Subject: Low pallet robot for our floor stores

Hello,

We run several indoor warehouses where goods stand on open-bottomed wooden pallets directly on the floor. We want a low, driverless robot with its own lifting forks that picks up such a pallet, carries it and sets it down elsewhere without stands or conveyors. We expect to need 300 a year.

The pallets are fixed. They are up to 1240 mm long and 1100 mm wide, with three lengthwise runners. The openings are 95 to 130 mm high and the outer runners stand 700 to 950 mm apart, clear. The centre runner is up to 190 mm wide. Three cross boards, each 95 mm wide, lie at the two ends and the middle. Loads are up to 1000 kg, or 800 kg where the opening is under 105 mm. Their centre can be 600 mm above the cross boards.

Space is tight. The empty robot must pass under shelving 190 mm above the floor. With its pallet it must turn on the spot within a 1.8 m circle. Our upper floors limit it to 400 kg unladen.

It should travel at 1.2 m/s or more and stop from its top speed within 1.5 m when loaded. Picking up or setting down should take under a minute. One charge must last an eight-hour shift with about six pallet moves an hour, 50 m each way, and recharging may take 2.5 hours. Floors are dry, smooth concrete. People walk in the same aisles, so ISO 3691-4 applies.

The builder has a general machinery shop with cutting, folding, welding, machining, grinding and coating. Its regular suppliers cover castings, forgings, extrusions, mouldings, springs, gears, circuit boards and drive components.

Please send us a proposal.

Regards,
Warehouse Engineering

---

**Getting a body under a pallet that leaves 95 mm**

A counterbalanced truck holds the pallet ahead of itself. Even a 700 mm body plus 1240 mm of pallet is 1.94 m long, too much for the 1.8 m circle. A robot that stays wholly under the pallet has 95 mm for everything, and a 1.5 kWh battery pack alone is 106 mm high.

So only the forks and the slim telescope that pushes them enter the opening. The forks stand on the floor and lift the pallet above the body. The body drives beneath it and the forks lower it onto the deck. In plan the body is an E: two legs, a spine and a cross body, with a fork in each slot. The runners rest on legs and spine.

The deck is at 170 mm. A 130 mm opening then needs fork tops above 300 mm. I choose 90 mm closed and 329 mm raised, which leaves 29 mm under the runners.

**Holding the last cross board**

The slots end 370 mm behind the turning centre, but the last board begins at 525 mm. Forks ending with the slots would bear the pallet only to 47.5 mm past its middle. With the load 600 mm up, it would tip at 47.5/600 × 9.81 = 0.8 m/s². Longer slots would cut away the boxes that hold the spine.

Each fork top therefore has a flat heel, and bears from -575 to 580 mm. The limit becomes the last floor rollers, 392 mm from the middle: 392/930 × 9.81 = 4 m/s² at full lift. The heel stows under the cross body and works above it, so the forks run out 215 mm and back to change over.

**Lifting 239 mm from a 90 mm fork**

A scissor is weakest when nearly flat. One long scissor with 680 mm links, starting as flat, needs 14.7 times the load as thrust at a 105 mm opening. Two in line with 340 mm links need 337/46 = 7.3 times. With 4.9 kN of pallet and about 0.15 kN of fork top, that is 37 kN. At 95 mm, 800 kg needs about 38 kN, so both ratings ask the same of the drive.

A 25 × 5 ball screw with right and left threads drives both scissors, so their thrusts partly cancel. It needs 37,000 × 0.005/(2π × 0.9) = 33 N m. A 600 W servo through 25:1 gives 45 N m. At 4000 rpm the lift averages 24 mm/s.

Links are 42CrMo4 plate, laser-cut and reamed. Each 12 mm inner link runs between two 6 mm outer links, which puts the middle pins in double shear. Six polyurethane rollers per fork carry 5.35/6 = 0.9 kN each on average. I estimate 1.14 kN on the worst one, against 1.77 kN allowed.

**Reaching 1400 mm from a 1233 mm body**

Pallet and body half-lengths add up to 1237 mm. A 1400 mm reach leaves 163 mm between them. A single sliding arm with that stroke and its bearing overlap would be longer than the body, so there are two stages of 700 mm. A rack moves the arm, and a belt on it moves the fork carriage twice as far.

The telescope must not carry the pallet. Half the load, 0.36 m from the middle of carriage blocks 165 mm apart, would put over 10 kN on a block rated 6.37 kN. The fork instead floats on two upright 16 mm shoulder screws and stands on its own rollers.

One 400 W servo through 40:1 gives 40 N m to a cross shaft with two pinions of 20 mm radius. That is 1000 N at each rack and 500 N at each fork. Rolling a loaded fork at 3% resistance takes about 160 N. A cam follower under each pinion takes the 1000 × tan 20° = 364 N that would part the teeth.

The arms' inner faces are 200 mm apart, 5 mm clear of a 190 mm centre runner on each side.

**Grip that grows with the load**

Loaded, the robot weighs about 1342 kg, or 13.2 kN. Stopping from 1.57 m/s in 1.5 m takes at least 0.82 m/s², or 1.1 kN. Drive wheels pressed down by springs set for the empty robot, at 41% of its weight, would grip with only 0.7 kN at a friction of 0.5.

Each wheel instead shares a rocker with a caster, pivoted 200 mm from the wheel and 275 mm from the caster. The wheels then carry 475/675 × 275/475 = 41% of the actual weight, and grip with 2.7 kN.

Each 750 W servo through 15:1 gives 34 N m, so the pair pushes with 0.9 kN against 0.26 kN of rolling resistance at 2%. Peak torque of 100 N m matches the grip.

**A spine without wheels**

The spine hangs from the legs through two closed boxes over the fork tails. Each has a 30 × 40 mm bar, a roof, a lid and the end wall. A 15 mm tie in each leg resists its twist. I estimate about 120 MPa at the tie's weld, to be confirmed with strain gauges; the weld's fatigue strength has still to be set against it.

At 300 a year, a cast frame would need large patterns and still need machining. I use mostly laser-cut S355 plate, MIG-welded and stress-relieved. Both rail seats are milled afterwards in one set-up, since welding would pull them out of line. Fork channels are folded from 5 mm S355. The corners are acrylic, bent hot over a form.

**Power, people and cables**

Motors, gearheads, ball screws, rails, casters, battery and safety devices are bought. Four scanners look out at 74 mm height through open slots above the bumper. Four stop buttons, the safety edges and the fork home switches report to a safety controller.

Cable trunks run outside the spine's walls and cross each box through a hole on the bar's neutral axis. Nothing lies on the battery, so it lifts straight out. An energy chain feeds each fork.

**Building and servicing it**

The order is frame, rockers and casters, rails and arms, then the reach drive. Each fork is built and levelled on the bench with shims at its ball nuts, then slid into its slot and held by its float screws. Skins, electrics and decks follow. A drive wheel comes off its shaft and drops through the leg floor.

**Check against the request**

- **Payload, 1000 kg and 800 kg:** drive torque is met, 45 N m against about 34 with a central load. The root ball nut is estimated at 26 to 29 kN, against 96 kN static. Its life, from the 31 kN dynamic rating, is still to be worked out. To be tested.
- **Pallet sizes:** the sizes fit, a 90 mm fork in a 95 mm opening, and 632 mm across the forks and their side rests in 700 mm. The widest centre runner leaves 5 mm a side, so docking must be accurate. That accuracy isn't shown: steering error and the arms' play must be added up before release, then tested.
- **Load centre at 600 mm:** at full lift the calculated tipping limits are 4 m/s² lengthwise and 3 m/s² sideways. To be tested with a full load.
- **Height under 190 mm:** met, 170 mm.
- **Turning within 1.8 m:** met; 1.59 m for the robot and 1.66 m with the largest pallet.
- **Mass under 400 kg:** the specification says 317 kg, but my sum of the pieces is about 342 kg. Both meet it; to be weighed.
- **Speed of 1.2 m/s:** met, 1.57 m/s at 200 wheel rpm.
- **Stopping in 1.5 m:** grip suffices; to be tested with the scanners' delay.
- **Under a minute:** 10 s up, 10 s down, 4.7 s each way and 1.4 s for the heels make about 31 s plus pauses. To be tested.
- **Eight hours:** 1536 Wh allows 192 W on average. Electronics take up to 51.2 × 2.7 = 138 W, and I estimate 50 W for driving and lifting. Those 188 W leave 2%, with nothing for cell ageing, so a full shift isn't shown. To be tested; there is little reserve, and the electronics must draw less or the pack must grow before release.
- **Recharge in 2.5 hours:** 30 Ah at 20 A takes 1.5 h plus the final taper. To be tested.
- **ISO 3691-4:** to be tested and assessed.

Three more weak spots stay open. The floor must be flat within about 3 mm where the heels change over. The arms' lower flanges are only 23 mm above the floor. Fully loaded, I expect the casters to climb a square sill of 5 mm but not 10 mm, so higher sills need ramps. Please tell me your floors' flatness and the height of any sills; if the floors are less flat than this, the heels' clearance must grow.

design.py (build123d, millimetres) builds the pieces and their assembly, and ends with product, the parts list, where each made piece names the folder of its shop programs. Its other words: bodies: what moves as one, the first standing still; joins: how the copies of a body hold; joints: a tree, each at 0 in the pose drawn; stops: copies that meet at the end of a range; loops: pins that close a linkage; couples: gears, screws, belts and cables; rolls: how it runs on the floor; order: each copy with the way it comes from, and how far; show: about six seconds of the product at work; along: threaded on before the wire is fixed; carries: the load of its use; yearly: how many are made in a year; spec: the ratings, loads, sizes and flows of such a product; drives: what moves each axis; tools: tool points with their payload; harnesses: wires and cables with their ends, holds and runs, cut to length; tolerances: datums, sizes and fits that matter, by piece. Part 1 of 5:

FILE: design.py
"""Low-profile pallet robot: an E-shaped body on two driven wheels, and two telescopic scissor forks.

+X is the closed end and +Y the left side. The forks run out toward -X.
"""
import math

from build123d import *


# Outside
LENGTH, WIDTH, HEIGHT, CORNER_R = 1233, 1102, 170, 75
CLEARANCE, PAYLOAD = 33, 1000
BUMPER_T, BUMPER_TOP, BUMPER_LEAD_X = 12, 66, -170
BUMPER_Z = (CLEARANCE + BUMPER_TOP) / 2
SKIN_X, SKIN_Y, SKIN_R = LENGTH / 2 - BUMPER_T, WIDTH / 2 - BUMPER_T, CORNER_R - BUMPER_T
SKIN_T, PLATE, THICK, SEAM = 3, 6, 10, 0.5
SPINE_Y, LEG_Y, SLOT_END = 131, 320, 370
BUMPER_END, BUMPER_TAPER = LEG_Y + 6, 40
FLANK_X, END_Y = 355, 290  # half lengths of the red panels
DECK_Z, FLOOR_Z, DECK_EDGE = HEIGHT - PLATE, CLEARANCE + PLATE, 3
BAR, BAR_X, BAR_Z = (208, 24), 212, 122
SIGNAL, SIGNAL_Y, SIGNAL_Z = (100, 14), 396, 147
LENS_RISE, LENS_FLANGE, LENS_EAR, LENS_SCREW, LED_GAP = 10, 4, 15, 8, 5
LUG_L, LUG_W, LUG_H, LUG_BACK, LUG_Z, LUG_SCREWS = 55, 60, 36, 14, 92, (-9, 9)
POWER_BUTTON, RESET_BUTTON = (-70, 146), (485, 126)
STOP_BUTTON, STOP_WELL, STOP_SEAT = (440, 118), 60, 9  # on the flank at each corner, 9 proud, with 15 all round for the fingers
STOP_BRACKET_W = STOP_WELL + 8
LEG_SENSOR, LEG_SENSOR_EYE = (348, 105), 16
CHARGE_L, CHARGE_PAD_X, CHARGE_SCREWS, CHARGE_SOCKET_X = 300, 97, (-142, 142), 112
CHARGE_FACE = BUMPER_T - 2  # the contacts lie too deep for a flat bar to bridge them
DISPLAY, SCREEN = (548, 175), (65, 108)
DISPLAY_BACK, DISPLAY_SCREWS, LID_WINDOW, LID_WINDOW_D = (-12, 18, -18, 18), ((3, -10), (3, 10)), (DISPLAY[0] - 10, DISPLAY[1]), 70
RATING_PLATE, RATING_AT = (112, 32), (160, 90)
LOAD_CAMERA_X, LOAD_CAMERA_SCREWS = 138, (-26, 26)
DEPTH_CAMERA_Z, DEPTH_CAMERA_SCREWS = 108, (-52, 52)
SCANNER, SCANNER_W, SCANNER_H, SCANNER_HEAD, SCANNER_BEAM = (552, 488), 80, 95, 70, 68  # the beam's height is counted from the base
SCANNER_Z, SCANNER_SCREWS = 142, [(-18, 18), (18, -18)]  # it hangs head down
SCANNER_TAB, SCANNER_TAB_SCREWS = (475, 508), [(482, 517), (498, 517)]
SCAN_X, SCAN_Y, SCAN_TOP, SCAN_R = 385, 340, 80, 6  # an open slot round each corner, just over the bumper
SCAN_NOTCH_X = -566  # on a leg's tip it runs right across, so that the scanner sees the spine's end
SPINE_EDGE_TOP, SPINE_EDGE_LEAD = 88, (55, 60)  # the safety pad on the spine's end
SKIN_FOOT, SKIN_SCREW_Z = 58, 156  # the skins tuck behind the bumper's lip, and come off without it
FLANK_SCREWS = [(x, SKIN_SCREW_Z) for x in (-345, 0, 345)]
END_SCREWS = [(y, SKIN_SCREW_Z) for y in (-278, 278)]
COVER_SIDE_SCREWS = [(372, SKIN_SCREW_Z)]
COVER_END_SCREWS = [(338, 126)]
FENDER_T = 4
COVER_HOLE = 3.6

# Frame
WALL_X, WALL_Y = SKIN_X - SKIN_T, SKIN_Y - SKIN_T
INNER_X, INNER_Y = WALL_X - PLATE, WALL_Y - PLATE
SPINE_IN, LEG_IN = 86, LEG_Y + THICK
SPINE_OUT = SPINE_IN + PLATE
SIDE_WALL_X, END_WALL_Y = 505, 472
CROSS_BAR_W, TUNNEL_H = 30, 40  # bar, roof, lid and end wall close a box over each fork's tail
CROSS_BAR_X, TUNNEL_X, TUNNEL_Z, TUNNEL_MOUTH = SLOT_END + CROSS_BAR_W / 2, SLOT_END + CROSS_BAR_W, DECK_Z - TUNNEL_H / 2, (425, 475)
ROOF_Z = DECK_Z - TUNNEL_H
TIE_X, TIE_SCREWS, TIE_T, TAB = (-350, 370), (340, 478), 15, 28
TIE_EDGES, TIE_FOOT, TIE_HAUNCH, TIE_R = (-30, 18), 15, 32, 40
LEG_TAB_X, SPINE_TAB_X = (-535, -350, -58, 575), (-575, -125, 288)
LEG_DECK_SCREWS = [(TIE_X[0], TIE_SCREWS[1])] + [(TIE_X[1], y) for y in TIE_SCREWS] + [(x, LEG_IN + TAB / 2) for x in LEG_TAB_X]
SPINE_DECK_SCREWS = [(x, s * (SPINE_OUT + TAB / 2)) for x in SPINE_TAB_X for s in (1, -1)]
CROSS_BAR_SCREW, LID_SCREW = [(x, 222) for x in (CROSS_BAR_X, 589)]
CROSS_DECK_SCREWS = [(x, s * y) for x, y in (LID_SCREW, CROSS_BAR_SCREW) for s in (1, -1)]
GROMMET, GROMMET_D = (-300, 141), 24
TRUNK_Y, TRUNK_SLOT, TRUNK_HOLE = 108, (10, 135), 24  # the trunks pass the battery outside the spine's walls
WINDOW_Y, LEAD_HOLE, BUTTON_LEAD_X = TRUNK_Y + 4, 14, 572
SKIRT_T, SKIRT_Z, SKIRT_SCREW_Z, SKIRT_RIBS, SKIRT_RIB_Z = 1, 94, 157, (-360, -60, 190, 330), 126
SKIRT_IN = SPINE_Y - SKIRT_T
GUARD_X, GUARD_Z, GUARD_KNEE, GUARD_STEP = -420, 124, 151, 11  # the skirt steps out at 45 degrees over the energy chain
SPLASH, SPLASH_T, WHEEL_WELL, MOTOR_WELL = (97, 120), 3, 82, 281
ACCESS_D = 10

# Running gear
TRACK_Y, WHEEL_D, WHEEL_W = 460, 150, 50
AXLE_Z = WHEEL_D / 2
CASTER_X, CASTER_Y, CASTER_H, CASTER_D, CASTER_TRAIL = 475, 415, 102, 75, 22
CASTER_SCREWS = [(x, y) for x in (-32, 32) for y in (-32, 32)]
RIB_X, CASTER_DECK_Y, CASTER_DECK_CUT = 388, 462, 37  # cut back round the scanner
PIVOT_X, PIVOT_D, PIVOT_BUSH, ROCK, HEEL = -200, 20, 23, 3, 110
ROCKER_Y, ROCKER_T, HUB_D, HUB_L = 425, 12, 40, 60
PIVOT_GRIP, GUSSET_X = HUB_L + 3.4 + 2 * THICK, PIVOT_X - 29
GEARBOX_PILOT, GEARBOX_SCREWS = 50, [(x, z) for x in (-30, 30) for z in (-22, 22)]

# Forks: x from the middle of the scissors, z from the rollers' underside
FORK_X, FORK_Y, FORK_W, FORK_H, FORK_TIP, FORK_ROOT = -95, 228, 160, 90, -480, 460
LIFT, REACH = 239, 1400
FLOAT, ENTRY = 25, 4  # the stowed fork hangs low enough for its heel to pass under the cross box, 4 over its rests
FORK_T, FORK_R, FORK_GAP, FORK_SPLIT, TIP_R, CAP_L = 5, 7.5, 5, 62, 15, 18
BED, WEB = FORK_GAP + FORK_T, FORK_W / 2 - FORK_T - FORK_R
HEEL_RIM_X, HEEL_END, HEEL_W, HEEL_R = 550, 675, 76, 28  # the top's heel reaches under a pallet's last cross board
HEEL_NOTCH = (32, 24)  # passes the home switch's lead
HEEL_PLATE_X, HEEL_PLATE_W, HEEL_LAND = (425, 632), 132, 6
HEEL_SPLIT, SPLIT_X = 55, (220, 290)  # the top's flanges deepen toward the heel, and the base's give way
HEEL_GAP = 5
HEEL_OUT = FORK_X + HEEL_END + HEEL_GAP - SLOT_END  # the reach at which the heel is clear of the cross body
TRAY_X, TONGUE_X, TAIL, FLOAT_X, FLOAT_Y = 376, -404, 76, 615, (-58, 58)
FLAG_L, FLAG_W = 52, 30  # the home switch's target, behind the float pins
LINK_L, LINK_T, LINK_END_R, LINK_MID_R, PIN_D, BUSH_D, PIN_PLAY = 340, 12, 12.5, 18, 15, 17, 0.04
FOOT_X, RAIL_ENDS, LOW_Z, HIGH_Z = 390, (FORK_TIP + FORK_T, 504), 41, 72
RAIL_TENONS, RAIL_TENON = (-85, 85), (20, 4)
LANE_IN, CHEEK_T, WASHER_T = 35, 6, 1  # an outer link lies on each side of the inner link and of the base rail
LANE_MID = LANE_IN + CHEEK_T + WASHER_T + 0.1
LANE_OUT = LANE_MID + LINK_T + WASHER_T + 0.1
SPAN = math.sqrt(LINK_L**2 - (HIGH_Z - LOW_Z) ** 2)
SLOPE = math.degrees(math.asin((HIGH_Z - LOW_Z) / LINK_L))
SLIDER_X, CROSS_X, CROSS_Z = FOOT_X - SPAN, FOOT_X - SPAN / 2, (LOW_Z + HIGH_Z) / 2
SLIDER_TRAVEL = SPAN - math.sqrt(LINK_L**2 - (HIGH_Z - LOW_Z + LIFT) ** 2)
SLIDER, SLIDER_FACE, SLIDER_CROWN = (30, 82, 52), 24, 36
TRUNNION_D, TRUNNION_BUSH, TRUNNION_SEAT, TRUNNION_PRESS = 16, 18, 20, 0.04
NUT_D, NUT_SCREWS = 40, [(y, z) for y in (-18, 18) for z in (-18, 18)]  # DIN 69051 nut 25 x 5, bolt circle 51
NUT_SHIM = 2  # picked from 0.5 to 3.5 in steps of 0.05, until both ends of the top shut together within 0.5
TOP_ROLLER, SLIDER_ROLLER = (8, 24, 12), (12, 35, 15.9)  # bore, diameter and width of NA22/8 and LR5201
GUIDE_X, GUIDE_Y, GUIDE_SCREWS = 200, 61.5, (-170, 0, 170)
STRIP_X, STRIP_T, STRIP_SCREWS = (-234, 200), 1, (-228, -198)  # the screws stand clear of the rollers' travel
FLOOR_ROLLER_X, FLOOR_ROLLER_D, FLOOR_ROLLER_W, ROLLER_RECESS = (-432, 432, 487), 50, 25, 3.5  # in tandem under the heavier end
PIN_GRIP, AXLE_GRIP = LANE_OUT + CHEEK_T - LANE_IN + 0.2, LINK_T + FLOOR_ROLLER_W - ROLLER_RECESS + 1.2
PIN_HEAD, PIN_PRESS = (20, 2), 0.03  # a pin is pressed into the plate under its head, and turns only in its bush
GROOVES = {8: (7.6, 0.8), 12: (11.5, 1), 15: (14.3, 1), 20: (19, 1.2)}  # DIN 471: groove diameter and ring thickness
THRUST_X, THRUST_L, THRUST_W, THRUST_BORE, THRUST_LIP, THRUST_PAIR = 204, 46, 62, 40, 4, 26.5  # two 30203 bearings
THRUST_SCREWS, TENON = [(x, y) for x in (8, 26) for y in (-24, 24)], (32, 44, 15)
GEARHEAD_SCREWS = [(y, z) for y in (-24.75, 24.75) for z in (-24.75, 24.75)]  # 60 mm servo flange, bolt circle 70
GEARHEAD_L, SPIGOT, SHIMS = 70, 3, 1  # the shims are picked to leave the bearings 0.02 to 0.1 of end play
SLEEVE_L = THRUST_L - THRUST_LIP - THRUST_PAIR - SHIMS - SPIGOT
TAIL_BLOCK_X, TAIL_BLOCK_L, TAIL_BORE, TAIL_SCREWS = -220, 16, 35, [(8, -17), (8, 17)]  # bearing 6003
TAIL_SEAT, TAIL_LIP, TAIL_FLOAT = round(TAIL_BORE + 0.02, 2), 2.5, 1.5  # G7: the outer ring slides
LIFT_MOTOR_END = 480
TOP_LUG_SCREWS, CAP_SCREWS = (-16, 16), [(-450, -30), (-450, 30)]
NOSE_H, NOSE_EYE, TIP_SENSOR_Z, LIFT_SWITCH = 54, 17, 34, (0, 16)
TIP_SENSOR_X, SENSOR_TAB_T = FORK_TIP + 10, 4  # the sensor looks out from behind the steel nose
ROOT_NOTCH = (25, 50)
REST_X, REST_Z, HOOK_Y, HOOK_LAP, HOOK_LEAD = -475, FLOAT + 67, (-25, 25), 32, (10, 4)
REST_L, REST_W, REST_H, REST_GAP = 30, 8, 14, 4  # seats of 45 degrees on both sides centre the stowed fork
SKIRT_NOTCHES = [(GUARD_X - 2, GUARD_X, GUARD_KNEE + 3), (REST_X - 7, REST_X + 7, SKIRT_RIB_Z + 12)]  # bend relief and way for the rest arm
SLOT_GUIDE, SLOT_GUIDE_X, SLOT_GUIDE_Z, SLOT_GUIDE_SCREWS = (140, 15, 10), (-415, 285), 55, (-30, 30)
SLOT_GUIDE_HOLES = [(x + u, SLOT_GUIDE_Z) for x in SLOT_GUIDE_X for u in SLOT_GUIDE_SCREWS]

# Reach
STAGE = REACH / 2
RAIL_W, RAIL_H, BLOCK_H, RAIL_PITCH, RAIL_MARGIN = 15, 10, 16, 40, 10  # miniature profile rail 15
BLOCK_SCREWS = [(x, z) for x in (-12.5, 12.5) for z in (-12.5, 12.5)]
WALL_RAIL, WALL_RAIL_L, ARM_RAIL, ARM_RAIL_L = (80, 106), 1020, (10, 60), 940
RAIL_PAD, RAIL_PAD_L, RAIL_PAD_T, RAIL_SEAT = (-8, 12), WALL_RAIL_L - 10, 5, 3.5
ARM_BLOCKS, CARRIAGE_BLOCKS = (310, 555), (275, 440)
ARM_X, ARM_Z, ARM_T, ARM_OUT = (-595, 530), 33, 11.5, SPINE_OUT + RAIL_SEAT + BLOCK_H
ARM_BEVEL, ARM_BEVEL_ANGLE = 8, 20  # leads the arms past a centre runner that lies aside
ARM_IN, CARRIAGE_IN = ARM_OUT - ARM_T, ARM_OUT + BLOCK_H
CARRIAGE_T, CARRIAGE_TOP = 15, 88
CARRIAGE_OUT, HANGER_OUT = CARRIAGE_IN + CARRIAGE_T, ARM_OUT + THICK
HANGER_X, HANGER_Z = (ARM_BLOCKS[0] - 30, ARM_BLOCKS[1] + 30), 91
SADDLE_X, SADDLE_L, SADDLE_T, SADDLE_LIP, SADDLE_FOOT = 410, 250, 1, 8.5, 85
HANGER_SCREWS, HANGER_DOWELS = [(SADDLE_X + x, HANGER_Z) for x in (-60, -30, 0, 30, 60, 100)], [(x, HANGER_Z) for x in (365, 495)]
HANGER_BLOCK_SCREWS = [(x + u, WALL_RAIL[1] + v) for x in ARM_BLOCKS for u, v in BLOCK_SCREWS]
MODULE, PINION_TEETH, BACKLASH, RACK_Z, RACK_GAPS = 2, 20, 0.15, 87, range(-2, 116)
PINION_R = MODULE * PINION_TEETH / 2
PINION_W, PINION_L, PINION_HUB, PINION_SCREW = 12, 22, 30, 17
SHAFT_X, SHAFT_Z, SHAFT_D, SHAFT_END = -530, RACK_Z + PINION_R, 15, 123
KEY, KEY_L, LONG_KEY_L, PINION_KEY_Y = 5, 16, 25, 111  # DIN 6885
SHAFT_KEYS = {-PINION_KEY_Y: KEY_L, 0: LONG_KEY_L, PINION_KEY_Y: KEY_L}
FLANGE_BEARING_SCREWS, REACH_FEET = (-26.5, 26.5), [(x, y) for x in (-24, 24) for y in (-42, 42)]
BACKUP, BACKUP_D = (SHAFT_X, 60), 22  # a cam follower under each pinion runs in a track in the arm, and holds the rack in mesh
BACKUP_STUD, BACKUP_THREAD, BACKUP_SPACER = 23, 12, 8  # KR22: the spacer brings the nut onto the thread
TRACK_W, TRACK_DEPTH, TRACK_END = BACKUP_D + 0.2, 6, SHAFT_X + STAGE + 15
IDLER_X, BELT_PITCH, IDLER_TEETH, BELT_W = (-490, 510), 5, 28, 10  # HTD 5M
BELT_R, BELT_Y = BELT_PITCH * IDLER_TEETH / (2 * math.pi), ARM_OUT + 6.5
IDLER_BORE, THROW, ECCENTRIC_GRIP, ECCENTRIC_HEAD = 15, 2.5, 8, (22, 6.5)
BELT_ANCHOR_X, BELT_ANCHOR_Z, BELT_CLAMP_X, CLAMP_SCREWS = HANGER_X[0] - STAGE - 20, 125, 330, (-10, 10)
CLAMP_IN, CLAMP_SCREW_Z, CLAMP_TOP = -5.5, 8, 13  # the carriage clamp, from the belt's pitch line: its screws pass over the belt
CHAIN_Y, CHAIN_Z, CHAIN_R, CHAIN_X, CHAIN_W, CHAIN_H = 134, 35.5, 38, (517, -192), 16, 14
MOVING_SCREWS, FIXED_SCREWS, CHAIN_EAR = [(-8, 13.5), (8, 13.5)], [(-8, 19), (8, 19)], 3
SADDLE_GAP = 1.2  # the saddle passes under the chain's fixed end, which hangs on a welded anchor
SADDLE_Z = CHAIN_Z + 2 * CHAIN_R - CHAIN_H / 2 - SADDLE_GAP
PAD_T, FLOAT_PIN_D, FLOAT_PIN_L, FLOAT_THREAD, FLOAT_PIN_WAY = 12, 16, 55, 12, 28
FLOAT_BUSH_D, FLOAT_BUSH_PRESS = 20, 0.04
FLOAT_BORE, FLOAT_MOUTH = FLOAT_PIN_D + 0.2, (0.4, 5.5)  # belled from both ends to a land of 4, so that the pins may lean 3 degrees
YOKE_X, YOKE_Z, YOKE_H, YOKE_W, YOKE_GUSSET = FORK_X + FLOAT_X, CLEARANCE + BED + PAD_T, 15, 40, 40
FLOAT_PINS = [(YOKE_X, FORK_Y + y) for y in FLOAT_Y]
PAD_Z = FLOAT + BED + PAD_T
FLOAT_RANGE = [YOKE_Z + YOKE_H - PAD_Z - FLOAT_PIN_L, YOKE_Z - PAD_Z]  # 7 further down than a flat floor takes
SHELF_X, SHELF_L, SHELF_OUT, SHELF_GROOVE = 35, 1010, ARM_IN + 45, (18, 5)
SHELF_SCREWS = [(80 * k, ARM_IN + 7) for k in range(-6, 7)]
BUFFER_X, BUFFER_Z, BUFFER_TAB, BUFFER_SCREWS = ARM_X[1] + 15, 60, (45, 20), [(25, 0), (39, 0)]
HOME_X, HOME_Z, HOME_SWITCH_L, SWITCH_TAB_Z = YOKE_X + 40, FLOAT + BED + 2.5, 50, 68

# Electrics
VOLTS, CHARGE_AMPS = 51.2, 20
BATTERY_X, BATTERY, BATTERY_SCREWS = 367, (390, 168, 106), [(x, y) for x in (-203, 203) for y in (-22, 22)]
BOARD_T, BOARD_GAP = 1.6, 10
POWER_BOARD_AT, POWER_BOARD = (-205, 0), (170, 140)
POWER_BOARD_SCREWS = [(x, y) for x in (-79, 0, 79) for y in (-64, 64)] + [(0, 0)]
MEGA_FITS = {"Left lift": (2, -36, 55, 90), "Right lift": (2, -36, -55, 90), "Reach": (2, -73, -7, 0), "Charge port": (4, -14, -38, 0)}  # ways, x, y, turn
PEG_D, PEG_BACK, PEG_SPAN = 3, 3.18, {2: 12.34, 4: 16.04}  # the pegs of Mega-Fit headers
BLADE_FUSES = {"VWHEELL": (55, 41), "VWHEELR": (55, -41), "VPACK": (4, -46), "VLIFTL": (-56, 55), "VLIFTR": (-56, -55), "VREACH": (-69, 5)}
FUSE_PEG_D = 2.4
LEG_BOARD_AT, LEG_BOARD = (334, 440), (90, 120)
LEG_BOARD_SCREWS = [(x, y) for x in (-39, 39) for y in (-54, 54)]
CONTACTOR_AT, CONTACTOR_SCREWS = (-78, 42), [(0, -30), (0, 30)]
FUSE_AT, FUSE_SCREWS = (-60, -62), [(-38, 0), (38, 0)]
CODE_CAMERA_SCREWS = [(0, -36), (0, 36)]
COMPUTER_AT, COMPUTER_SCREWS = (78, 0), [(0, -72), (0, 72)]
SPEAKER_AT, SPEAKER_SCREWS = (-400, 54), [(-28, 0), (28, 0)]
SAFETY_AT, SAFETY, SAFETY_SCREWS = (-412, -59), (120, 44, 80), [(-66, 0), (66, 0)]
ANTENNA = (523, 116)
SERVO_DRIVE_AT, SERVO_DRIVE_SCREWS = (180, 472), [(-72, 0), (72, 0)]

# Pallet
PALLET, PALLET_Y, PALLET_BOARD, PALLET_BLOCK = (1240, 900), 30, 15, (95, 90, 90)
PALLET_GAP = HEIGHT + PALLET_BOARD + PALLET_BLOCK[2] - FLOAT - FORK_H  # from a stowed fork's top up to the cross boards
PALLET_ARC = 50000
PALLET_TURN = math.degrees(HEEL_OUT / PALLET_ARC)

CUT = Mode.SUBTRACT
UP, DOWN, FORE, AFT = (0, 0, 1), (0, 0, -1), (1, 0, 0), (-1, 0, 0)
SIDES = {"left": 1, "right": -1}
CLEAR = {3: 3.4, 4: 4.5, 5: 5.5, 6: 6.6, 8: 9, 10: 11}
PITCH = {3: 0.5, 4: 0.7, 5: 0.8, 6: 1, 8: 1.25, 10: 1.5, 12: 1.75}


# ---------------------------------------------------------------- Features


def at(x, y, z, way=UP, x_dir=None):
    """A place whose z axis points along way."""
    return Plane((x, y, z), x_dir or ((0, 1, 0) if way[0] else FORE), way).location


def about(centre, points):
    return [(centre[0] + x, centre[1] + y) for x, y in points]


def patch(x0, x1, y0, y1, r=0, mode=Mode.ADD):
    """A rectangle between four edges, in the open sketch."""
    with Locations(((x0 + x1) / 2, (y0 + y1) / 2)):
        if r:
            RectangleRounded(abs(x1 - x0), abs(y1 - y0), r, mode=mode)
        else:
            Rectangle(abs(x1 - x0), abs(y1 - y0), mode=mode)


def holes(d, points):
    """Round holes in the open sketch."""
    with Locations(*points):
        Circle(d / 2, mode=CUT)


def light_window(size, points):
    with Locations(*points):
        SlotOverall(size[0] + 0.8, size[1] + 0.8, mode=CUT)


def block(x0, x1, y0, y1, z0, z1, mode=Mode.ADD):
    """A box between six faces, in the open part."""
    with Locations(((x0 + x1) / 2, (y0 + y1) / 2, (z0 + z1) / 2)):
        Box(abs(x1 - x0), abs(y1 - y0), abs(z1 - z0), mode=mode)


def rod(d, start, end, points=((0, 0),), axis="z", mode=Mode.ADD):
    """Cylinders along an axis, in the open part; points are the other two coordinates."""
    k = "xyz".index(axis)
    way = tuple(int(i == k) for i in range(3))
    with Locations(*[at(*p[:k], (start + end) / 2, *p[k:], way) for p in points]):
        Cylinder(d / 2, abs(end - start), mode=mode)


def bore(d, start, end, points=((0, 0),), axis="z"):
    rod(d, start, end, points, axis, CUT)


def countersinks(size, places, depth):
    """Seats for ISO 10642 heads."""
    with Locations(*places):
        CounterSinkHole(CLEAR[size] / 2, 1.12 * size, depth, 90)


def rail_holes(length):
    return [(x - length / 2, 0) for x in range(RAIL_MARGIN, length, RAIL_PITCH)]


def break_ends(part, size=0.5, axis=Axis.Z):
    """Lead-in chamfers on both ends of a round piece."""
    rims = part.edges().filter_by(GeomType.CIRCLE).group_by(axis)
    chamfer(rims[0] + rims[-1], size)


# ---------------------------------------------------------------- Frame


def make_spine_floor():
    with BuildPart() as floor:
        with BuildSketch():
            patch(PLATE - SKIN_X, WALL_X, -SPINE_OUT, SPINE_OUT)
            holes(50, [(0, 0)])  # the code camera looks down here
            holes(7, about(SPEAKER_AT, [(x, y) for x in (-12, 0, 12) for y in (-12, 0, 12)]))
            holes(6, about((BATTERY_X, 0), BATTERY_SCREWS) + about((SHAFT_X, 0), REACH_FEET))
            holes(3, about(POWER_BOARD_AT, POWER_BOARD_SCREWS))
            holes(4, about(CONTACTOR_AT, CONTACTOR_SCREWS) + about(FUSE_AT, FUSE_SCREWS) + CODE_CAMERA_SCREWS)
            holes(4, about(COMPUTER_AT, COMPUTER_SCREWS) + about(SPEAKER_AT, SPEAKER_SCREWS) + about(SAFETY_AT, SAFETY_SCREWS))
        extrude(amount=PLATE)
    return floor.part


def make_leg_floor():
    with BuildPart() as floor:
        with BuildSketch() as plan:
            patch(-WALL_X, WALL_X, LEG_Y, WALL_Y)
            fillet(plan.vertices().group_by(Axis.Y)[-1], SKIN_R - SKIN_T + 1)
            holes(146, [(-CASTER_X, CASTER_Y), (CASTER_X, CASTER_Y)])
            patch(4 - WHEEL_WELL, WHEEL_WELL - 4, 410, INNER_Y - 6, 6, CUT)  # the wheel slides off its shaft and drops out here
            patch(-48, 275, 333, 424, 6, CUT)  # gearmotor
            holes(4, about(SERVO_DRIVE_AT, SERVO_DRIVE_SCREWS))
            holes(3, about(LEG_BOARD_AT, LEG_BOARD_SCREWS))
        extrude(amount=PLATE)
    return floor.part


def make_spine_wall():
    with BuildPart() as wall:
        with BuildSketch():
            patch(PLATE - SKIN_X, INNER_X, FLOOR_Z, DECK_Z)
            patch(*TRUNK_SLOT, TUNNEL_Z - 11, TUNNEL_Z + 11, 10, CUT)
            holes(LEAD_HOLE, [(BUTTON_LEAD_X, TUNNEL_Z)])
            holes(GROMMET_D, [GROMMET])
            patch(SHAFT_X - 10, SHAFT_X + 10, SHAFT_Z - 11, HEIGHT + 20, 8, CUT)  # the cross shaft drops in
            holes(CLEAR[6], [(SHAFT_X + x, SHAFT_Z) for x in FLANGE_BEARING_SCREWS])
            holes(3, about(WALL_RAIL, rail_holes(WALL_RAIL_L)))
            holes(10, [BACKUP])
            holes(CLEAR[5], about((BUFFER_X, BUFFER_Z), BUFFER_SCREWS))
        extrude(amount=PLATE)
    return wall.part


def make_rail_pad():
    """Its seat and the shoulder over the rail are milled from below, on the finished weldment."""
    with BuildPart() as pad:
        with BuildSketch():
            patch(-RAIL_PAD_L / 2, RAIL_PAD_L / 2, *RAIL_PAD)
            holes(CLEAR[3], rail_holes(WALL_RAIL_L))
        extrude(amount=RAIL_PAD_T)
        block(-RAIL_PAD_L, RAIL_PAD_L, RAIL_PAD[0], RAIL_W / 2, RAIL_SEAT, RAIL_PAD_T, CUT)
    return pad.part


def make_leg_wall():
    with BuildPart() as wall:
        with BuildSketch():
            patch(-WALL_X, INNER_X, FLOOR_Z, DECK_Z)
            patch(*TUNNEL_MOUTH, TUNNEL_Z - 12, TUNNEL_Z + 12, 11, CUT)  # the trunk leaves the cross box here
            patch(-LENGTH, SCAN_NOTCH_X, BUMPER_TOP, SCAN_TOP, SCAN_R, CUT)
            holes(4, SLOT_GUIDE_HOLES)
            holes(32, [(PIVOT_X, AXLE_Z)])  # the rocker's pin goes in here
            holes(ACCESS_D, HANGER_BLOCK_SCREWS + [(SHAFT_X + x, SHAFT_Z) for x in FLANGE_BEARING_SCREWS])  # for a straight driver
        extrude(amount=THICK)
    return wall.part


def lens_screws(size):
    return [(e * (size[0] / 2 + LENS_SCREW), 0) for e in (1, -1)]


def make_side_wall():
    with BuildPart() as wall:
        with BuildSketch():
            patch(-SIDE_WALL_X, SIDE_WALL_X, FLOOR_Z, DECK_Z)
            for e in (1, -1):
                patch(e * SCAN_X, e * (SIDE_WALL_X + 20), BUMPER_TOP, SCAN_TOP, SCAN_R, CUT)  # the scanner's beam
                holes(STOP_WELL, [(e * STOP_BUTTON[0], STOP_BUTTON[1])])
                light_window(BAR, [(e * BAR_X, BAR_Z)])
                holes(3, about((e * BAR_X, BAR_Z), lens_screws(BAR)) + [(e * x, z) for x, z in COVER_SIDE_SCREWS])
            holes(3, FLANK_SCREWS)
            holes(4, [(x, BUMPER_Z) for x in CHARGE_SCREWS])
            holes(16, [(0, AXLE_Z)])  # for the wheel's screw
            holes(12.4, [RESET_BUTTON])
            holes(10, [(BUMPER_LEAD_X, BUMPER_Z + 2)])
            patch(CHARGE_SOCKET_X - 22, CHARGE_SOCKET_X + 22, FLOOR_Z - 10, BUMPER_Z + 9, 4, CUT)
        extrude(amount=PLATE)
    return wall.part


def make_end_wall():
    with BuildPart() as wall:
        with BuildSketch():
            patch(-END_WALL_Y, END_WALL_Y, FLOOR_Z, DECK_Z)
            for s in (1, -1):
                patch(s * SCAN_Y, s * (END_WALL_Y + 20), BUMPER_TOP, SCAN_TOP, SCAN_R, CUT)
                holes(3, [(s * y, z) for y, z in COVER_END_SCREWS])
            holes(3, END_SCREWS)
            holes(CLEAR[8], [(y, LUG_Z) for y in LUG_SCREWS])
            holes(19.4, [POWER_BUTTON])
        extrude(amount=PLATE)
    return wall.part


def make_leg_end():
    with BuildPart() as wall:
        with BuildSketch():
            patch(LEG_IN, END_WALL_Y, SCAN_TOP, DECK_Z)
            light_window(SIGNAL, [(SIGNAL_Y, SIGNAL_Z)])
            holes(12.4, [LEG_SENSOR])
            holes(3, COVER_END_SCREWS + about((SIGNAL_Y, SIGNAL_Z), lens_screws(SIGNAL)))
        extrude(amount=PLATE)
    return wall.part


def make_leg_sill():
    """Backs the bumper on a leg's tip, under the scanner's beam."""
    with BuildPart() as sill:
        with BuildSketch():
            patch(LEG_IN, END_WALL_Y, FLOOR_Z, BUMPER_TOP)
        extrude(amount=PLATE)
    return sill.part


def make_spine_end():
    with BuildPart() as wall:
        with BuildSketch():
            patch(-SPINE_Y, SPINE_Y, SKIRT_Z, DECK_Z)
            patch(-SPINE_OUT - 2, SPINE_OUT + 2, CLEARANCE, SKIRT_Z)  # the arms pass on both sides
            patch(-40, 40, DEPTH_CAMERA_Z - 9, DEPTH_CAMERA_Z + 9, 6, CUT)
            holes(CLEAR[4], [(y, DEPTH_CAMERA_Z) for y in DEPTH_CAMERA_SCREWS])
            holes(10, [SPINE_EDGE_LEAD])
        extrude(amount=PLATE)
    return wall.part


def make_cross_bar():
    """The front of the box that carries the spine's weight and twist to a leg. The trunk passes on its neutral axis."""
    with BuildPart() as bar:
        block(-CROSS_BAR_W / 2, CROSS_BAR_W / 2, SPINE_OUT, LEG_Y, -TUNNEL_H / 2, TUNNEL_H / 2)
        bore(TRUNK_HOLE, -CROSS_BAR_W, CROSS_BAR_W, [(WINDOW_Y, 0)], "x")
        bore(5, TUNNEL_H / 2 - 8, TUNNEL_H / 2, [(0, CROSS_BAR_SCREW[1])])
    return bar.part


def make_tunnel_roof():
    with BuildPart() as roof:
        with BuildSketch():
            patch(TUNNEL_X, INNER_X, SPINE_OUT, LEG_Y)
            holes(FLOAT_PIN_WAY, FLOAT_PINS)
            holes(CLEAR[4], about(DISPLAY, DISPLAY_SCREWS))
            holes(10, [(HOME_X, FORK_Y)])
        extrude(amount=PLATE)
    return roof.part


def make_tunnel_lid():
    with BuildPart() as lid:
        with BuildSketch():
            patch(TUNNEL_X, INNER_X, SPINE_OUT, LEG_Y)
            holes(LID_WINDOW_D, [LID_WINDOW])  # for the inner float pin, the display's back and a hand on the cables
            holes(FLOAT_PIN_WAY, FLOAT_PINS[1:])
            holes(5, [LID_SCREW])
        extrude(amount=PLATE)
    return lid.part


def make_switch_tab():
    with BuildPart() as tab:
        with BuildSketch() as plan:
            patch(-12, INNER_X - HOME_X, -12, 12)
            fillet(plan.vertices().group_by(Axis.X)[0], 6)
            holes(12.4, [(0, 0)])
        extrude(amount=PLATE)
    return tab.part


def make_scanner_tab():
    with BuildPart() as tab:
        with BuildSketch():
            patch(SCANNER_TAB[0], SIDE_WALL_X, SCANNER_TAB[1], INNER_Y)
            holes(5, SCANNER_TAB_SCREWS)
        extrude(amount=PLATE)
    return tab.part


def make_scanner_plate():
    (x, y), edge, half = SCANNER, INNER_Y - 5, 26
    with BuildPart() as plate:
        with BuildSketch() as plan:
            Polygon(SCANNER_TAB, (x - half, y - half), (x + half, y - half), (x + half, edge), (SCANNER_TAB[0], edge), align=None)
            fillet(plan.vertices().sort_by_distance((x + half, edge))[0], 16)
            holes(CLEAR[5], about(SCANNER, SCANNER_SCREWS) + SCANNER_TAB_SCREWS)
        extrude(amount=PLATE, dir=UP)
    return plate.part


def make_slot_guide():
    """Leads the returning fork past the leg, 2 clear of its side."""
    length, width, height = SLOT_GUIDE
    with BuildPart() as guide:
        with BuildSketch():
            Polygon((-length / 2, 0), (length / 2, 0), (length / 2, 2), (length / 2 - 25, height), (25 - length / 2, height), (-length / 2, 2), align=None)
        extrude(amount=width, dir=UP)
        countersinks(4, [at(x, height, width / 2, (0, 1, 0)) for x in SLOT_GUIDE_SCREWS], height)
    return guide.part


def make_corner_fender():
    """Backs the bumper round a corner, so that a knock reaches neither the acrylic nor the scanner."""
    with BuildPart() as fender:
        with BuildSketch():
            RectangleRounded(2 * WALL_X, 2 * WALL_Y, SKIN_R - SKIN_T)
            RectangleRounded(2 * (WALL_X - FENDER_T), 2 * (WALL_Y - FENDER_T), SKIN_R - SKIN_T - FENDER_T, mode=CUT)
            patch(SIDE_WALL_X, LENGTH, END_WALL_Y, WIDTH, mode=Mode.INTERSECT)
        extrude(amount=BUMPER_TOP - FLOOR_Z)
    return fender.part


def make_caster_rib():
    with BuildPart() as rib:
        with BuildSketch():
            patch(LEG_IN, CASTER_DECK_Y, FLOOR_Z, CASTER_H)
        extrude(amount=THICK)
    return rib.part


def make_caster_deck():
    with BuildPart() as deck:
        with BuildSketch():
            Polygon((RIB_X - 8, LEG_IN), (INNER_X, LEG_IN), (INNER_X, CASTER_DECK_Y - CASTER_DECK_CUT), (SCANNER[0], CASTER_DECK_Y - CASTER_DECK_CUT),
                    (SCANNER[0] - CASTER_DECK_CUT, CASTER_DECK_Y), (RIB_X - 8, CASTER_DECK_Y), align=None)
            holes(CLEAR[8], about((CASTER_X, CASTER_Y), CASTER_SCREWS))
        extrude(amount=THICK)
    return deck.part


def make_pivot_lug():
    with BuildPart() as lug:
        with BuildSketch() as side:
            Polygon((-45, FLOOR_Z - AXLE_Z), (45, FLOOR_Z - AXLE_Z), (20, 24), (-20, 24), align=None)
            fillet(side.vertices().group_by(Axis.Y)[-1], 15)
            holes(PIVOT_D + 0.2, [(0, 0)])
        extrude(amount=THICK)
        bore(5, 0, 24, [(0, THICK / 2)], "y")
    return lug.part


def pivot_gusset(wall, lug):
    """Takes a pivot lug's load straight into the wall beside it."""
    with BuildPart() as gusset:
        with BuildSketch():
            patch(wall, lug, FLOOR_Z, AXLE_Z + 10)
        extrude(amount=THICK)
    return gusset.part


def make_inner_gusset():
    return pivot_gusset(LEG_IN, ROCKER_Y - PIVOT_GRIP / 2)


def make_outer_gusset():
    return pivot_gusset(INNER_Y, ROCKER_Y + PIVOT_GRIP / 2)


def make_deck_tie():
    """The leg's twist shears its two walls along each other, and bends the tie in its own plane. Its haunch leads that into the cross box."""
    front, back = TIE_EDGES
    waist = back, LEG_IN + TIE_FOOT + TIE_HAUNCH
    with BuildPart() as tie:
        with BuildSketch() as plan:
            Polygon((front, LEG_IN), (back + TIE_HAUNCH, LEG_IN), (back + TIE_HAUNCH, LEG_IN + TIE_FOOT), waist, (back, INNER_Y), (front, INNER_Y), align=None)
            fillet(plan.vertices().sort_by_distance(waist)[0], TIE_R)
            holes(5, [(0, y) for y in TIE_SCREWS])
            holes(ACCESS_D, [(x - TIE_X[1], y) for x, y in about(LEG_BOARD_AT, LEG_BOARD_SCREWS[2:])])
        extrude(amount=TIE_T)
    return tie.part


def make_deck_bracket():
    with BuildPart() as bracket:
        with BuildSketch() as plan:
            patch(-TAB / 2, TAB / 2, TIE_SCREWS[1] - 10, INNER_Y)
            fillet(plan.vertices().group_by(Axis.Y)[0], 6)
            holes(5, [(0, TIE_SCREWS[1])])
        extrude(amount=PLATE)
    return bracket.part


def make_deck_tab():
    with BuildPart() as tab:
        with BuildSketch() as plan:
            patch(-TAB / 2, TAB / 2, -TAB / 2, 10)
            fillet(plan.vertices().group_by(Axis.Y)[-1], 6)
            holes(5, [(0, 0)])
        extrude(amount=PLATE)
    return tab.part


def make_camera_bridge():
    with BuildPart() as bridge:
        with BuildSketch():
            patch(-14, 6, -SPINE_IN, SPINE_IN)
            holes(4, [(-4, y) for y in LOAD_CAMERA_SCREWS])
        extrude(amount=PLATE)
    return bridge.part


def make_belt_anchor():
    with BuildPart() as anchor:
        with BuildSketch():
            patch(-20, 20, SPINE_OUT, CARRIAGE_IN)
            holes(CLEAR[4], [(x, BELT_Y) for x in CLAMP_SCREWS])
        extrude(amount=PLATE)
    return anchor.part


def make_chain_anchor():
    with BuildPart() as anchor:
        block(-15, 15, SPINE_OUT, CHAIN_Y, 0, THICK)
        bore(4, CHAIN_Y - 10, CHAIN_Y, [(x, THICK / 2) for x, _ in FIXED_SCREWS], "y")
    return anchor.part


def make_buffer_tab():
    """Screwed on, since the cutter of the rail's seat passes here."""
    length, size = BUFFER_TAB
    with BuildPart() as tab:
        block(0, length, -size / 2, size / 2, 0, size)
        bore(5, 0, size, BUFFER_SCREWS)
        bore(4, 0, 12, [(0, size / 2)], "x")
    return tab.part


def make_fork_hook():
    """The heel of the stowed fork's top lies on two of these. The nose leads a low heel up."""
    seat, end = FLOAT + FORK_H - FORK_T, FORK_X + HEEL_END
    nose, neck, (run, drop) = end - HOOK_LAP, end + HEEL_GAP, HOOK_LEAD
    with BuildPart() as hook:
        with BuildSketch():
            Polygon((nose, seat - 12), (INNER_X, seat - 12), (INNER_X, ROOF_Z), (neck, ROOF_Z), (neck, seat), (nose + run, seat), (nose, seat - drop), align=None)
        extrude(amount=THICK)
    return hook.part


def make_rest_block():
    """Its back is welded on, and its slope looks down; turned over, it is the seat."""
    with BuildPart() as rest:
        with BuildSketch(Plane.YZ):
            Polygon((0, 0), (REST_W, REST_W), (REST_W, REST_H), (0, REST_H), align=None)
        extrude(amount=REST_L / 2, both=True)
    return rest.part


def make_rest_arm():
    """Reaches over the telescope to the fork's inner side."""
    nose, back = FORK_Y - FORK_W / 2 - REST_GAP, ARM_OUT + 12
    with BuildPart() as arm:
        with BuildSketch():
            Polygon((SPINE_OUT, DECK_Z), (SPINE_OUT, SKIRT_RIB_Z), (back, SKIRT_RIB_Z), (back, CARRIAGE_TOP + 3), (nose, CARRIAGE_TOP + 3),
                    (nose, REST_Z), (nose - 6, REST_Z + 6), (SKIRT_IN, SKIRT_RIB_Z + 10), (SKIRT_IN, DECK_Z), align=None)
        extrude(amount=THICK, dir=UP)
        bore(3, SKIRT_IN - 9, SKIRT_IN, [(SKIRT_SCREW_Z, THICK / 2)], "x")
    return arm.part

def make_skirt_rib():
    """Props the deck's edge, holds the skirt and cradles the trunk."""
    with BuildPart() as rib:
        with BuildSketch():
            patch(SPINE_OUT, SKIRT_IN, SKIRT_RIB_Z, DECK_Z)
            patch(TRUNK_Y - 11, TRUNK_Y + 11, TUNNEL_Z - 8, HEIGHT + 20, 10, CUT)
        extrude(amount=THICK)
        bore(3, TRUNK_Y, SKIRT_IN, [(SKIRT_SCREW_Z, THICK / 2)], "x")
    return rib.part


def make_splash_plate():
    """Keeps what the wheel throws up from the drive and the board. The loom passes its notch."""
    width, height = SPLASH
    with BuildPart() as plate:
        with BuildSketch():
            patch(0, width, 0, height)
            patch(width - 18, width + 18, height - 18, height + 18, 8, CUT)
        extrude(amount=SPLASH_T)
    return plate.part


def make_stop_bracket():
    with BuildPart() as bracket:
        with BuildSketch(Plane.YZ) as section:
            patch(-STOP_BRACKET_W / 2, STOP_BRACKET_W / 2, 0, STOP_SEAT + 2)
            patch(2 - STOP_BRACKET_W / 2, STOP_BRACKET_W / 2 - 2, 2, STOP_SEAT + 2, mode=CUT)
            fillet(section.vertices().group_by(Axis.Y)[1], 2)
            fillet(section.vertices().group_by(Axis.Y)[0], 4)
        extrude(amount=STOP_WELL / 2, both=True)
        bore(16.2, 0, 2)
    return bracket.part


# ---------------------------------------------------------------- Deck and skins


def leg_deck(s):
    with BuildPart() as deck:
        with BuildSketch() as plan:
            patch(-SKIN_X, SKIN_X, s * LEG_Y, s * SKIN_Y)
            fillet([v for v in plan.vertices() if abs(v.Y) > LEG_Y + 1], SKIN_R)
        extrude(amount=PLATE)
        fillet([e for e in deck.edges().group_by(Axis.Z)[-1] if abs(e.center().Y) > LEG_Y + 1], DECK_EDGE)
        countersinks(5, [(x, s * y, PLATE) for x, y in LEG_DECK_SCREWS], PLATE)
    return deck.part


def make_left_deck():
    return leg_deck(1)


def make_right_deck():
    return leg_deck(-1)


def make_cross_deck():
    with BuildPart() as deck:
        with BuildSketch():
            patch(SLOT_END, SKIN_X, SEAM - LEG_Y, LEG_Y - SEAM)
            with Locations(DISPLAY):
                RectangleRounded(SCREEN[0] + 1, SCREEN[1] + 1, 3, mode=CUT)
        extrude(amount=PLATE)
        fillet(deck.edges().group_by(Axis.Z)[-1].sort_by(Axis.X)[-1], DECK_EDGE)
        countersinks(5, [(x, y, PLATE) for x, y in CROSS_DECK_SCREWS], PLATE)
    return deck.part


def make_spine_deck():
    with BuildPart() as deck:
        with BuildSketch():
            patch(-SKIN_X, SLOT_END - SEAM, -SPINE_Y, SPINE_Y)
            patch(LOAD_CAMERA_X - 17, LOAD_CAMERA_X + 17, -17, 17, 3, CUT)
        extrude(amount=PLATE)
        countersinks(5, [(x, y, PLATE) for x, y in SPINE_DECK_SCREWS], PLATE)
    return deck.part


def make_flank_panel():
    with BuildPart() as panel:
        with BuildSketch():
            patch(-FLANK_X, FLANK_X, SKIN_FOOT, DECK_Z - SEAM)
            light_window(BAR, [(-BAR_X, BAR_Z), (BAR_X, BAR_Z)])
        extrude(amount=SKIN_T)
        countersinks(3, [(x, z, SKIN_T) for x, z in FLANK_SCREWS], SKIN_T)
    return panel.part


def make_end_panel():
    with BuildPart() as panel:
        with BuildSketch():
            patch(-END_Y, END_Y, SKIN_FOOT, DECK_Z - SEAM)
            holes(CLEAR[8], [(y, LUG_Z) for y in LUG_SCREWS])
            holes(19.4, [POWER_BUTTON])
        extrude(amount=SKIN_T)
        countersinks(3, [(y, z, SKIN_T) for y, z in END_SCREWS], SKIN_T)
    return panel.part


def spine_skirt(s):
    """Covers the telescope, the trunk and the energy chain."""
    mitre = SKIRT_T * math.tan(math.radians(22.5))
    outer = [(SPINE_Y, GUARD_KNEE), (SPINE_Y + GUARD_STEP, GUARD_KNEE - GUARD_STEP)]
    inner = [(y - SKIRT_T, z - mitre) for y, z in outer]
    with BuildPart() as skirt:
        with BuildSketch(Plane.YZ.offset(GUARD_X)) as section:
            Polygon((SKIRT_IN, DECK_Z - SEAM), *inner, (SKIRT_IN + GUARD_STEP, GUARD_Z), (SPINE_Y + GUARD_STEP, GUARD_Z), *outer[::-1],
                    (SPINE_Y, DECK_Z - SEAM), align=None)
            for corner, radius in zip(outer + inner, (1, 2, 2, 1)):
                fillet(section.vertices().sort_by_distance(corner)[0], radius * SKIRT_T)
        extrude(amount=SLOT_END - SEAM - GUARD_X, dir=FORE)
        block(PLATE + SEAM - SKIN_X, GUARD_X, SKIRT_IN, SPINE_Y, SKIRT_Z, DECK_Z - SEAM)
        for x0, x1, z in SKIRT_NOTCHES:
            block(x0, x1, SKIRT_IN, SPINE_Y, SKIRT_Z, z, CUT)
        bore(CLEAR[3], SKIRT_IN, SPINE_Y, [(x, SKIRT_SCREW_Z) for x in (*SKIRT_RIBS, REST_X)], "y")
        if s < 0:
            mirror(about=Plane.XZ, mode=Mode.REPLACE)
    return skirt.part


def make_left_skirt():
    return spine_skirt(1)


def make_right_skirt():
    return spine_skirt(-1)


def cover_end(e):
    """Where a corner cover ends on the closed end (1) or on a leg's tip (-1)."""
    return END_Y + SEAM if e > 0 else LEG_Y


def scan_end(e):
    """Where the scanner's slot ends on the closed end (1); on a leg's tip (-1) it runs out."""
    return SCAN_Y if e > 0 else LEG_Y - 2 * SCAN_R


def cover_side_cuts(e, s):
    """Holes in a cover's flank, as x, z and diameter."""
    return [(e * STOP_BUTTON[0], STOP_BUTTON[1], STOP_WELL)] + ([(*RESET_BUTTON, 12.4)] if (e, s) == (1, -1) else [])


def corner_cover(e, s):
    """The scanner looks out under it."""
    with BuildPart() as cover:
        with BuildSketch(Plane.XY.offset(SKIN_FOOT)):
            RectangleRounded(2 * SKIN_X, 2 * SKIN_Y, SKIN_R)
            RectangleRounded(2 * WALL_X, 2 * WALL_Y, SKIN_R - SKIN_T, mode=CUT)
            patch(e * (FLANK_X + SEAM), e * LENGTH, s * cover_end(e), s * WIDTH, mode=Mode.INTERSECT)
        extrude(amount=DECK_Z - SEAM - SKIN_FOOT)
        for x, z, d in cover_side_cuts(e, s):
            bore(d, s * INNER_Y, s * WIDTH, [(x, z)], "y")
        with BuildSketch(Plane.XZ.offset(-s * SKIN_Y)):
            patch(e * SCAN_X, e * LENGTH, 0, SCAN_TOP, SCAN_R)
        with BuildSketch(Plane.YZ.offset(e * SKIN_X)):
            patch(s * scan_end(e), s * WIDTH, 0, SCAN_TOP, SCAN_R)
        extrude(amount=SKIN_R / 2, both=True, mode=CUT)
        if e < 0:
            with BuildSketch(Plane.YZ.offset(-SKIN_X)):
                with Locations((s * SIGNAL_Y, SIGNAL_Z)):
                    SlotOverall(SIGNAL[0] + 0.8, SIGNAL[1] + 0.8)
                with Locations((s * LEG_SENSOR[0], LEG_SENSOR[1])):
                    Circle(LEG_SENSOR_EYE / 2)
            extrude(amount=SKIN_T, mode=CUT)
        with Locations(*cover_screws(e, s)):
            Hole(COVER_HOLE / 2, SKIN_T)
    return cover.part


def cover_screws(e, s):
    flank = [at(e * x, s * SKIN_Y, z, (0, s, 0)) for x, z in COVER_SIDE_SCREWS]
    return flank + [at(e * SKIN_X, s * y, z, (e, 0, 0)) for y, z in COVER_END_SCREWS]


def make_left_corner_cover():
    return corner_cover(1, 1)


def make_right_corner_cover():
    return corner_cover(1, -1)


def make_left_tip_cover():
    return corner_cover(-1, 1)


def make_right_tip_cover():
    return corner_cover(-1, -1)


def lens(size):
    with BuildPart() as part:
        with BuildSketch():
            RectangleRounded(size[0] + 2 * LENS_EAR, size[1] + 6, 3)
            holes(CLEAR[3], lens_screws(size))
        extrude(amount=-LENS_FLANGE)
        with BuildSketch():
            SlotOverall(*size)
        extrude(amount=LENS_RISE)
        chamfer(part.edges().group_by(Axis.Z)[-1], 0.5)
    return part.part


def make_bar_lens():
    return lens(BAR)


def make_signal_lens():
    return lens(SIGNAL)


def make_tow_lug():
    with BuildPart() as lug:
        with BuildSketch() as plan:
            patch(0, LUG_L, -LUG_W / 2, LUG_W / 2)
            fillet(plan.vertices().group_by(Axis.X)[-1], 12)
            patch(LUG_BACK, LUG_L - 8, 9 - LUG_W / 2, LUG_W / 2 - 9, 8, CUT)
        extrude(amount=LUG_H / 2, both=True)
        bore(8, 0, LUG_BACK, [(y, 0) for y in LUG_SCREWS], "x")
    return lug.part


def make_rating_plate():
    with BuildPart() as plate:
        with BuildSketch():
            RectangleRounded(*RATING_PLATE, 2)
        extrude(amount=0.5)
    return plate.part


# ---------------------------------------------------------------- Rockers


def make_rocker_plate():
    """Drive wheel at x = 0, caster at the far end. Its two heels stop on the leg's floor."""
    heel = AXLE_Z - (AXLE_Z - FLOOR_Z - HEEL * math.sin(math.radians(ROCK))) / math.cos(math.radians(ROCK))
    pad = CASTER_H + THICK
    with BuildPart() as plate:
        with BuildSketch():
            Polygon((44, 42), (44, 112), (-300, 112), (-380, pad + 33), (-CASTER_X - 38, pad + 23), (-CASTER_X - 38, pad), (-400, pad),
                    (PIVOT_X - HEEL, heel), (PIVOT_X + HEEL, heel), (-75, 52), (-55, 52), (-44, 42), align=None)
            holes(GEARBOX_PILOT + 0.2, [(0, AXLE_Z)])
            holes(HUB_D + 0.2, [(PIVOT_X, AXLE_Z)])
            holes(CLEAR[8], about((0, AXLE_Z), GEARBOX_SCREWS))
        extrude(amount=ROCKER_T, dir=UP)
    return plate.part


def make_rocker_hub():
    with BuildPart() as hub:
        rod(HUB_D, 0, HUB_L)
        bore(PIVOT_BUSH, 0, HUB_L)
        break_ends(hub)
    return hub.part


def make_caster_pad():
    with BuildPart() as pad:
        with BuildSketch():
            RectangleRounded(94, 94, 10)
            holes(CLEAR[8], CASTER_SCREWS)
        extrude(amount=THICK)
    return pad.part


def headed_pin(d, grip, head, land=0):
    """The head lies under z = 0, and the circlip's groove begins at the grip. The land next to the head is a press fit."""
    groove, ring = GROOVES[d]
    with BuildPart() as pin:
        rod(head[0], -head[1], 0)
        rod(d - PIN_PLAY, 0, grip)
        if land:
            rod(d + PIN_PRESS, 0, land)
        rod(groove, grip, grip + ring + 0.1)
        rod(d - PIN_PLAY, grip + ring + 0.1, grip + ring + 2)
        break_ends(pin)
    return pin.part


def make_rocker_pin():
    return headed_pin(PIVOT_D, PIVOT_GRIP + 0.4, (27, 4))


# ---------------------------------------------------------------- Reach


def reach_arm(s):
    """The middle stage of the telescope, with the rack cut in its upper edge and the back-up roller's track in its inner face."""
    flank = math.tan(math.radians(20))
    half = (math.pi * MODULE / 2 + BACKLASH) / 2
    root, mouth = half - 1.25 * MODULE * flank, half + 1.25 * MODULE * flank
    with BuildPart() as arm:
        with BuildSketch():
            patch(*ARM_X, ARM_Z, RACK_Z + MODULE)
            patch(ARM_BLOCKS[0] + 32, ARM_BLOCKS[1] - 32, RACK_Z, 97.5)
            with Locations(*[(SHAFT_X + k * math.pi * MODULE, RACK_Z) for k in RACK_GAPS]):
                depth = 1.25 * MODULE
                Polygon((-root, -depth), (root, -depth), (mouth, depth), (-mouth, depth), align=None, mode=CUT)
            holes(5, HANGER_SCREWS + HANGER_DOWELS)
            holes(3, about(ARM_RAIL, rail_holes(ARM_RAIL_L)))
            holes(6, [(x, ARM_RAIL[1] - THROW) for x in IDLER_X])
        extrude(amount=ARM_T)
        with BuildSketch(Plane.XY.offset(ARM_T)):
            SlotCenterPoint((ARM_X[0], BACKUP[1]), (TRACK_END, BACKUP[1]), TRACK_W)
        extrude(amount=-TRACK_DEPTH, mode=CUT)
        with BuildSketch(Plane.XZ), Locations((ARM_X[0], ARM_T)):
            Polygon((0, 0), (0, -ARM_BEVEL), (ARM_BEVEL / math.tan(math.radians(ARM_BEVEL_ANGLE)), 0), align=None)
        extrude(amount=HEIGHT, both=True, mode=CUT)
        bore(5, ARM_Z, ARM_Z + 11, [(SHELF_X + x, ARM_OUT - y) for x, y in SHELF_SCREWS], "y")
        if s < 0:
            mirror(about=Plane.XY.offset(ARM_T / 2), mode=Mode.REPLACE)
    return arm.part


def make_left_reach_arm():
    return reach_arm(1)


def make_right_reach_arm():
    return reach_arm(-1)


def make_arm_hanger():
    with BuildPart() as hanger:
        with BuildSketch():
            patch(*HANGER_X, 84.5, 122.5, 2)
            holes(CLEAR[5], HANGER_SCREWS)
            holes(5, HANGER_DOWELS)
            holes(CLEAR[3], HANGER_BLOCK_SCREWS)
        extrude(amount=THICK)
    return hanger.part


def make_chain_shelf():
    """The arm's lower flange, which stiffens it sideways. The energy chain's lower run glides in its groove."""
    width, depth = SHELF_GROOVE
    with BuildPart() as shelf:
        block(-SHELF_L / 2, SHELF_L / 2, ARM_IN, SHELF_OUT, 0, THICK)
        block(-SHELF_L, SHELF_L, CHAIN_Y - width / 2, CHAIN_Y + width / 2, THICK - depth, THICK, CUT)
        countersinks(5, [at(x, y, 0, DOWN) for x, y in SHELF_SCREWS], THICK)
    return shelf.part


def saddle_holes():
    """Diameter and place, alike from both ends: for the hanger's screws, and to let the block screws' heads through."""
    sizes = ((CLEAR[5], HANGER_SCREWS), (7, [(x, z) for x, z in HANGER_BLOCK_SCREWS if z < SADDLE_Z and x < SADDLE_X]))
    return sorted({(d, e * (x - SADDLE_X), z) for d, points in sizes for x, z in points for e in (1, -1)})


def make_chain_saddle():
    """Travels with the arm under the chain's upper run, so that no more than 465 of it hangs free."""
    t, under = SADDLE_T, SADDLE_Z - SADDLE_T
    corners = [(HANGER_OUT + t, under), (SHELF_OUT, under), (SHELF_OUT - t, SADDLE_Z), (HANGER_OUT, SADDLE_Z)]
    with BuildPart() as saddle:
        with BuildSketch(Plane.YZ) as section:
            Polygon((HANGER_OUT, SADDLE_FOOT), (HANGER_OUT + t, SADDLE_FOOT), *corners[:2], (SHELF_OUT, SADDLE_Z + SADDLE_LIP),
                    (SHELF_OUT - t, SADDLE_Z + SADDLE_LIP), *corners[2:], align=None)
            for corner, radius in zip(corners, (t, 2 * t, t, 2 * t)):
                fillet(section.vertices().sort_by_distance(corner)[0], radius)
        extrude(amount=SADDLE_L / 2, both=True)
        for d, x, z in saddle_holes():
            bore(d, HANGER_OUT, HANGER_OUT + t, [(x, z)], "y")
    return saddle.part


def make_carriage_plate():
    with BuildPart() as plate:
        with BuildSketch():
            patch(CARRIAGE_BLOCKS[0] - 22, CARRIAGE_BLOCKS[1] - 22, ARM_Z + 1, CARRIAGE_TOP)
            patch(CARRIAGE_BLOCKS[0], YOKE_X + YOKE_W / 2, CHAIN_Z + CHAIN_H / 2 + 0.5, CARRIAGE_TOP)
            patch(YOKE_X - YOKE_W / 2 - YOKE_GUSSET, YOKE_X - YOKE_W / 2, 0, YOKE_Z - 5, 5, CUT)  # the fork's loom passes here
            for x in CARRIAGE_BLOCKS:
                holes(CLEAR[3], about((x, ARM_RAIL[1]), BLOCK_SCREWS))
            holes(CLEAR[4], [(BELT_CLAMP_X + x, ARM_RAIL[1] - BELT_R + CLAMP_SCREW_Z) for x in CLAMP_SCREWS])
            holes(4, about((CHAIN_X[0], CHAIN_Z), MOVING_SCREWS))
        extrude(amount=CARRIAGE_T)
    return plate.part


def make_carriage_yoke():
    front, back, end = YOKE_X - YOKE_W / 2, YOKE_X + YOKE_W / 2, FORK_Y + TAIL
    with BuildPart() as yoke:
        with BuildSketch() as plan:
            Polygon((front - YOKE_GUSSET, CARRIAGE_OUT), (back, CARRIAGE_OUT), (back, end), (front, end), (front, FORK_Y), align=None)
            fillet(plan.vertices().group_by(Axis.Y)[-1], 10)
            holes(FLOAT_BUSH_D, FLOAT_PINS)
        extrude(amount=YOKE_H, dir=UP)
    return yoke.part


def make_float_bush():
    land, outside = FLOAT_BORE / 2, (FLOAT_BUSH_D + FLOAT_BUSH_PRESS) / 2
    flare, depth = FLOAT_MOUTH
    with BuildPart() as bush:
        with BuildSketch(Plane.XZ) as section:
            Polygon((land + flare, 0), (outside, 0), (outside, YOKE_H), (land + flare, YOKE_H), (land, YOKE_H - depth), (land, depth), align=None)
            chamfer(section.vertices().group_by(Axis.X)[-1], 0.3)
        revolve(axis=Axis.Z)
    return bush.part


def make_idler_eccentric():
    """Turned until the belt is tight, then clamped by its screw. Its head lies under z = 0."""
    with BuildPart() as stud:
        rod(ECCENTRIC_HEAD[0], -ECCENTRIC_HEAD[1], 0)
        rod(IDLER_BORE - PIN_PLAY, 0, ECCENTRIC_GRIP)
        break_ends(stud)
        countersinks(6, [at(THROW, 0, -ECCENTRIC_HEAD[1], DOWN)], ECCENTRIC_HEAD[1] + ECCENTRIC_GRIP)
        bore(3, -ECCENTRIC_HEAD[1], -3, [(-5, -6), (-5, 6)])  # for a pin spanner
    return stud.part


def make_cross_shaft():
    with BuildPart() as shaft:
        rod(SHAFT_D, -SHAFT_END, SHAFT_END, axis="x")
        with BuildSketch(Plane.XY.offset(SHAFT_D / 2 - 3)):
            for x, length in SHAFT_KEYS.items():
                with Locations((x, 0)):
                    SlotOverall(length, KEY)
        extrude(amount=KEY, mode=CUT)
    return shaft.part
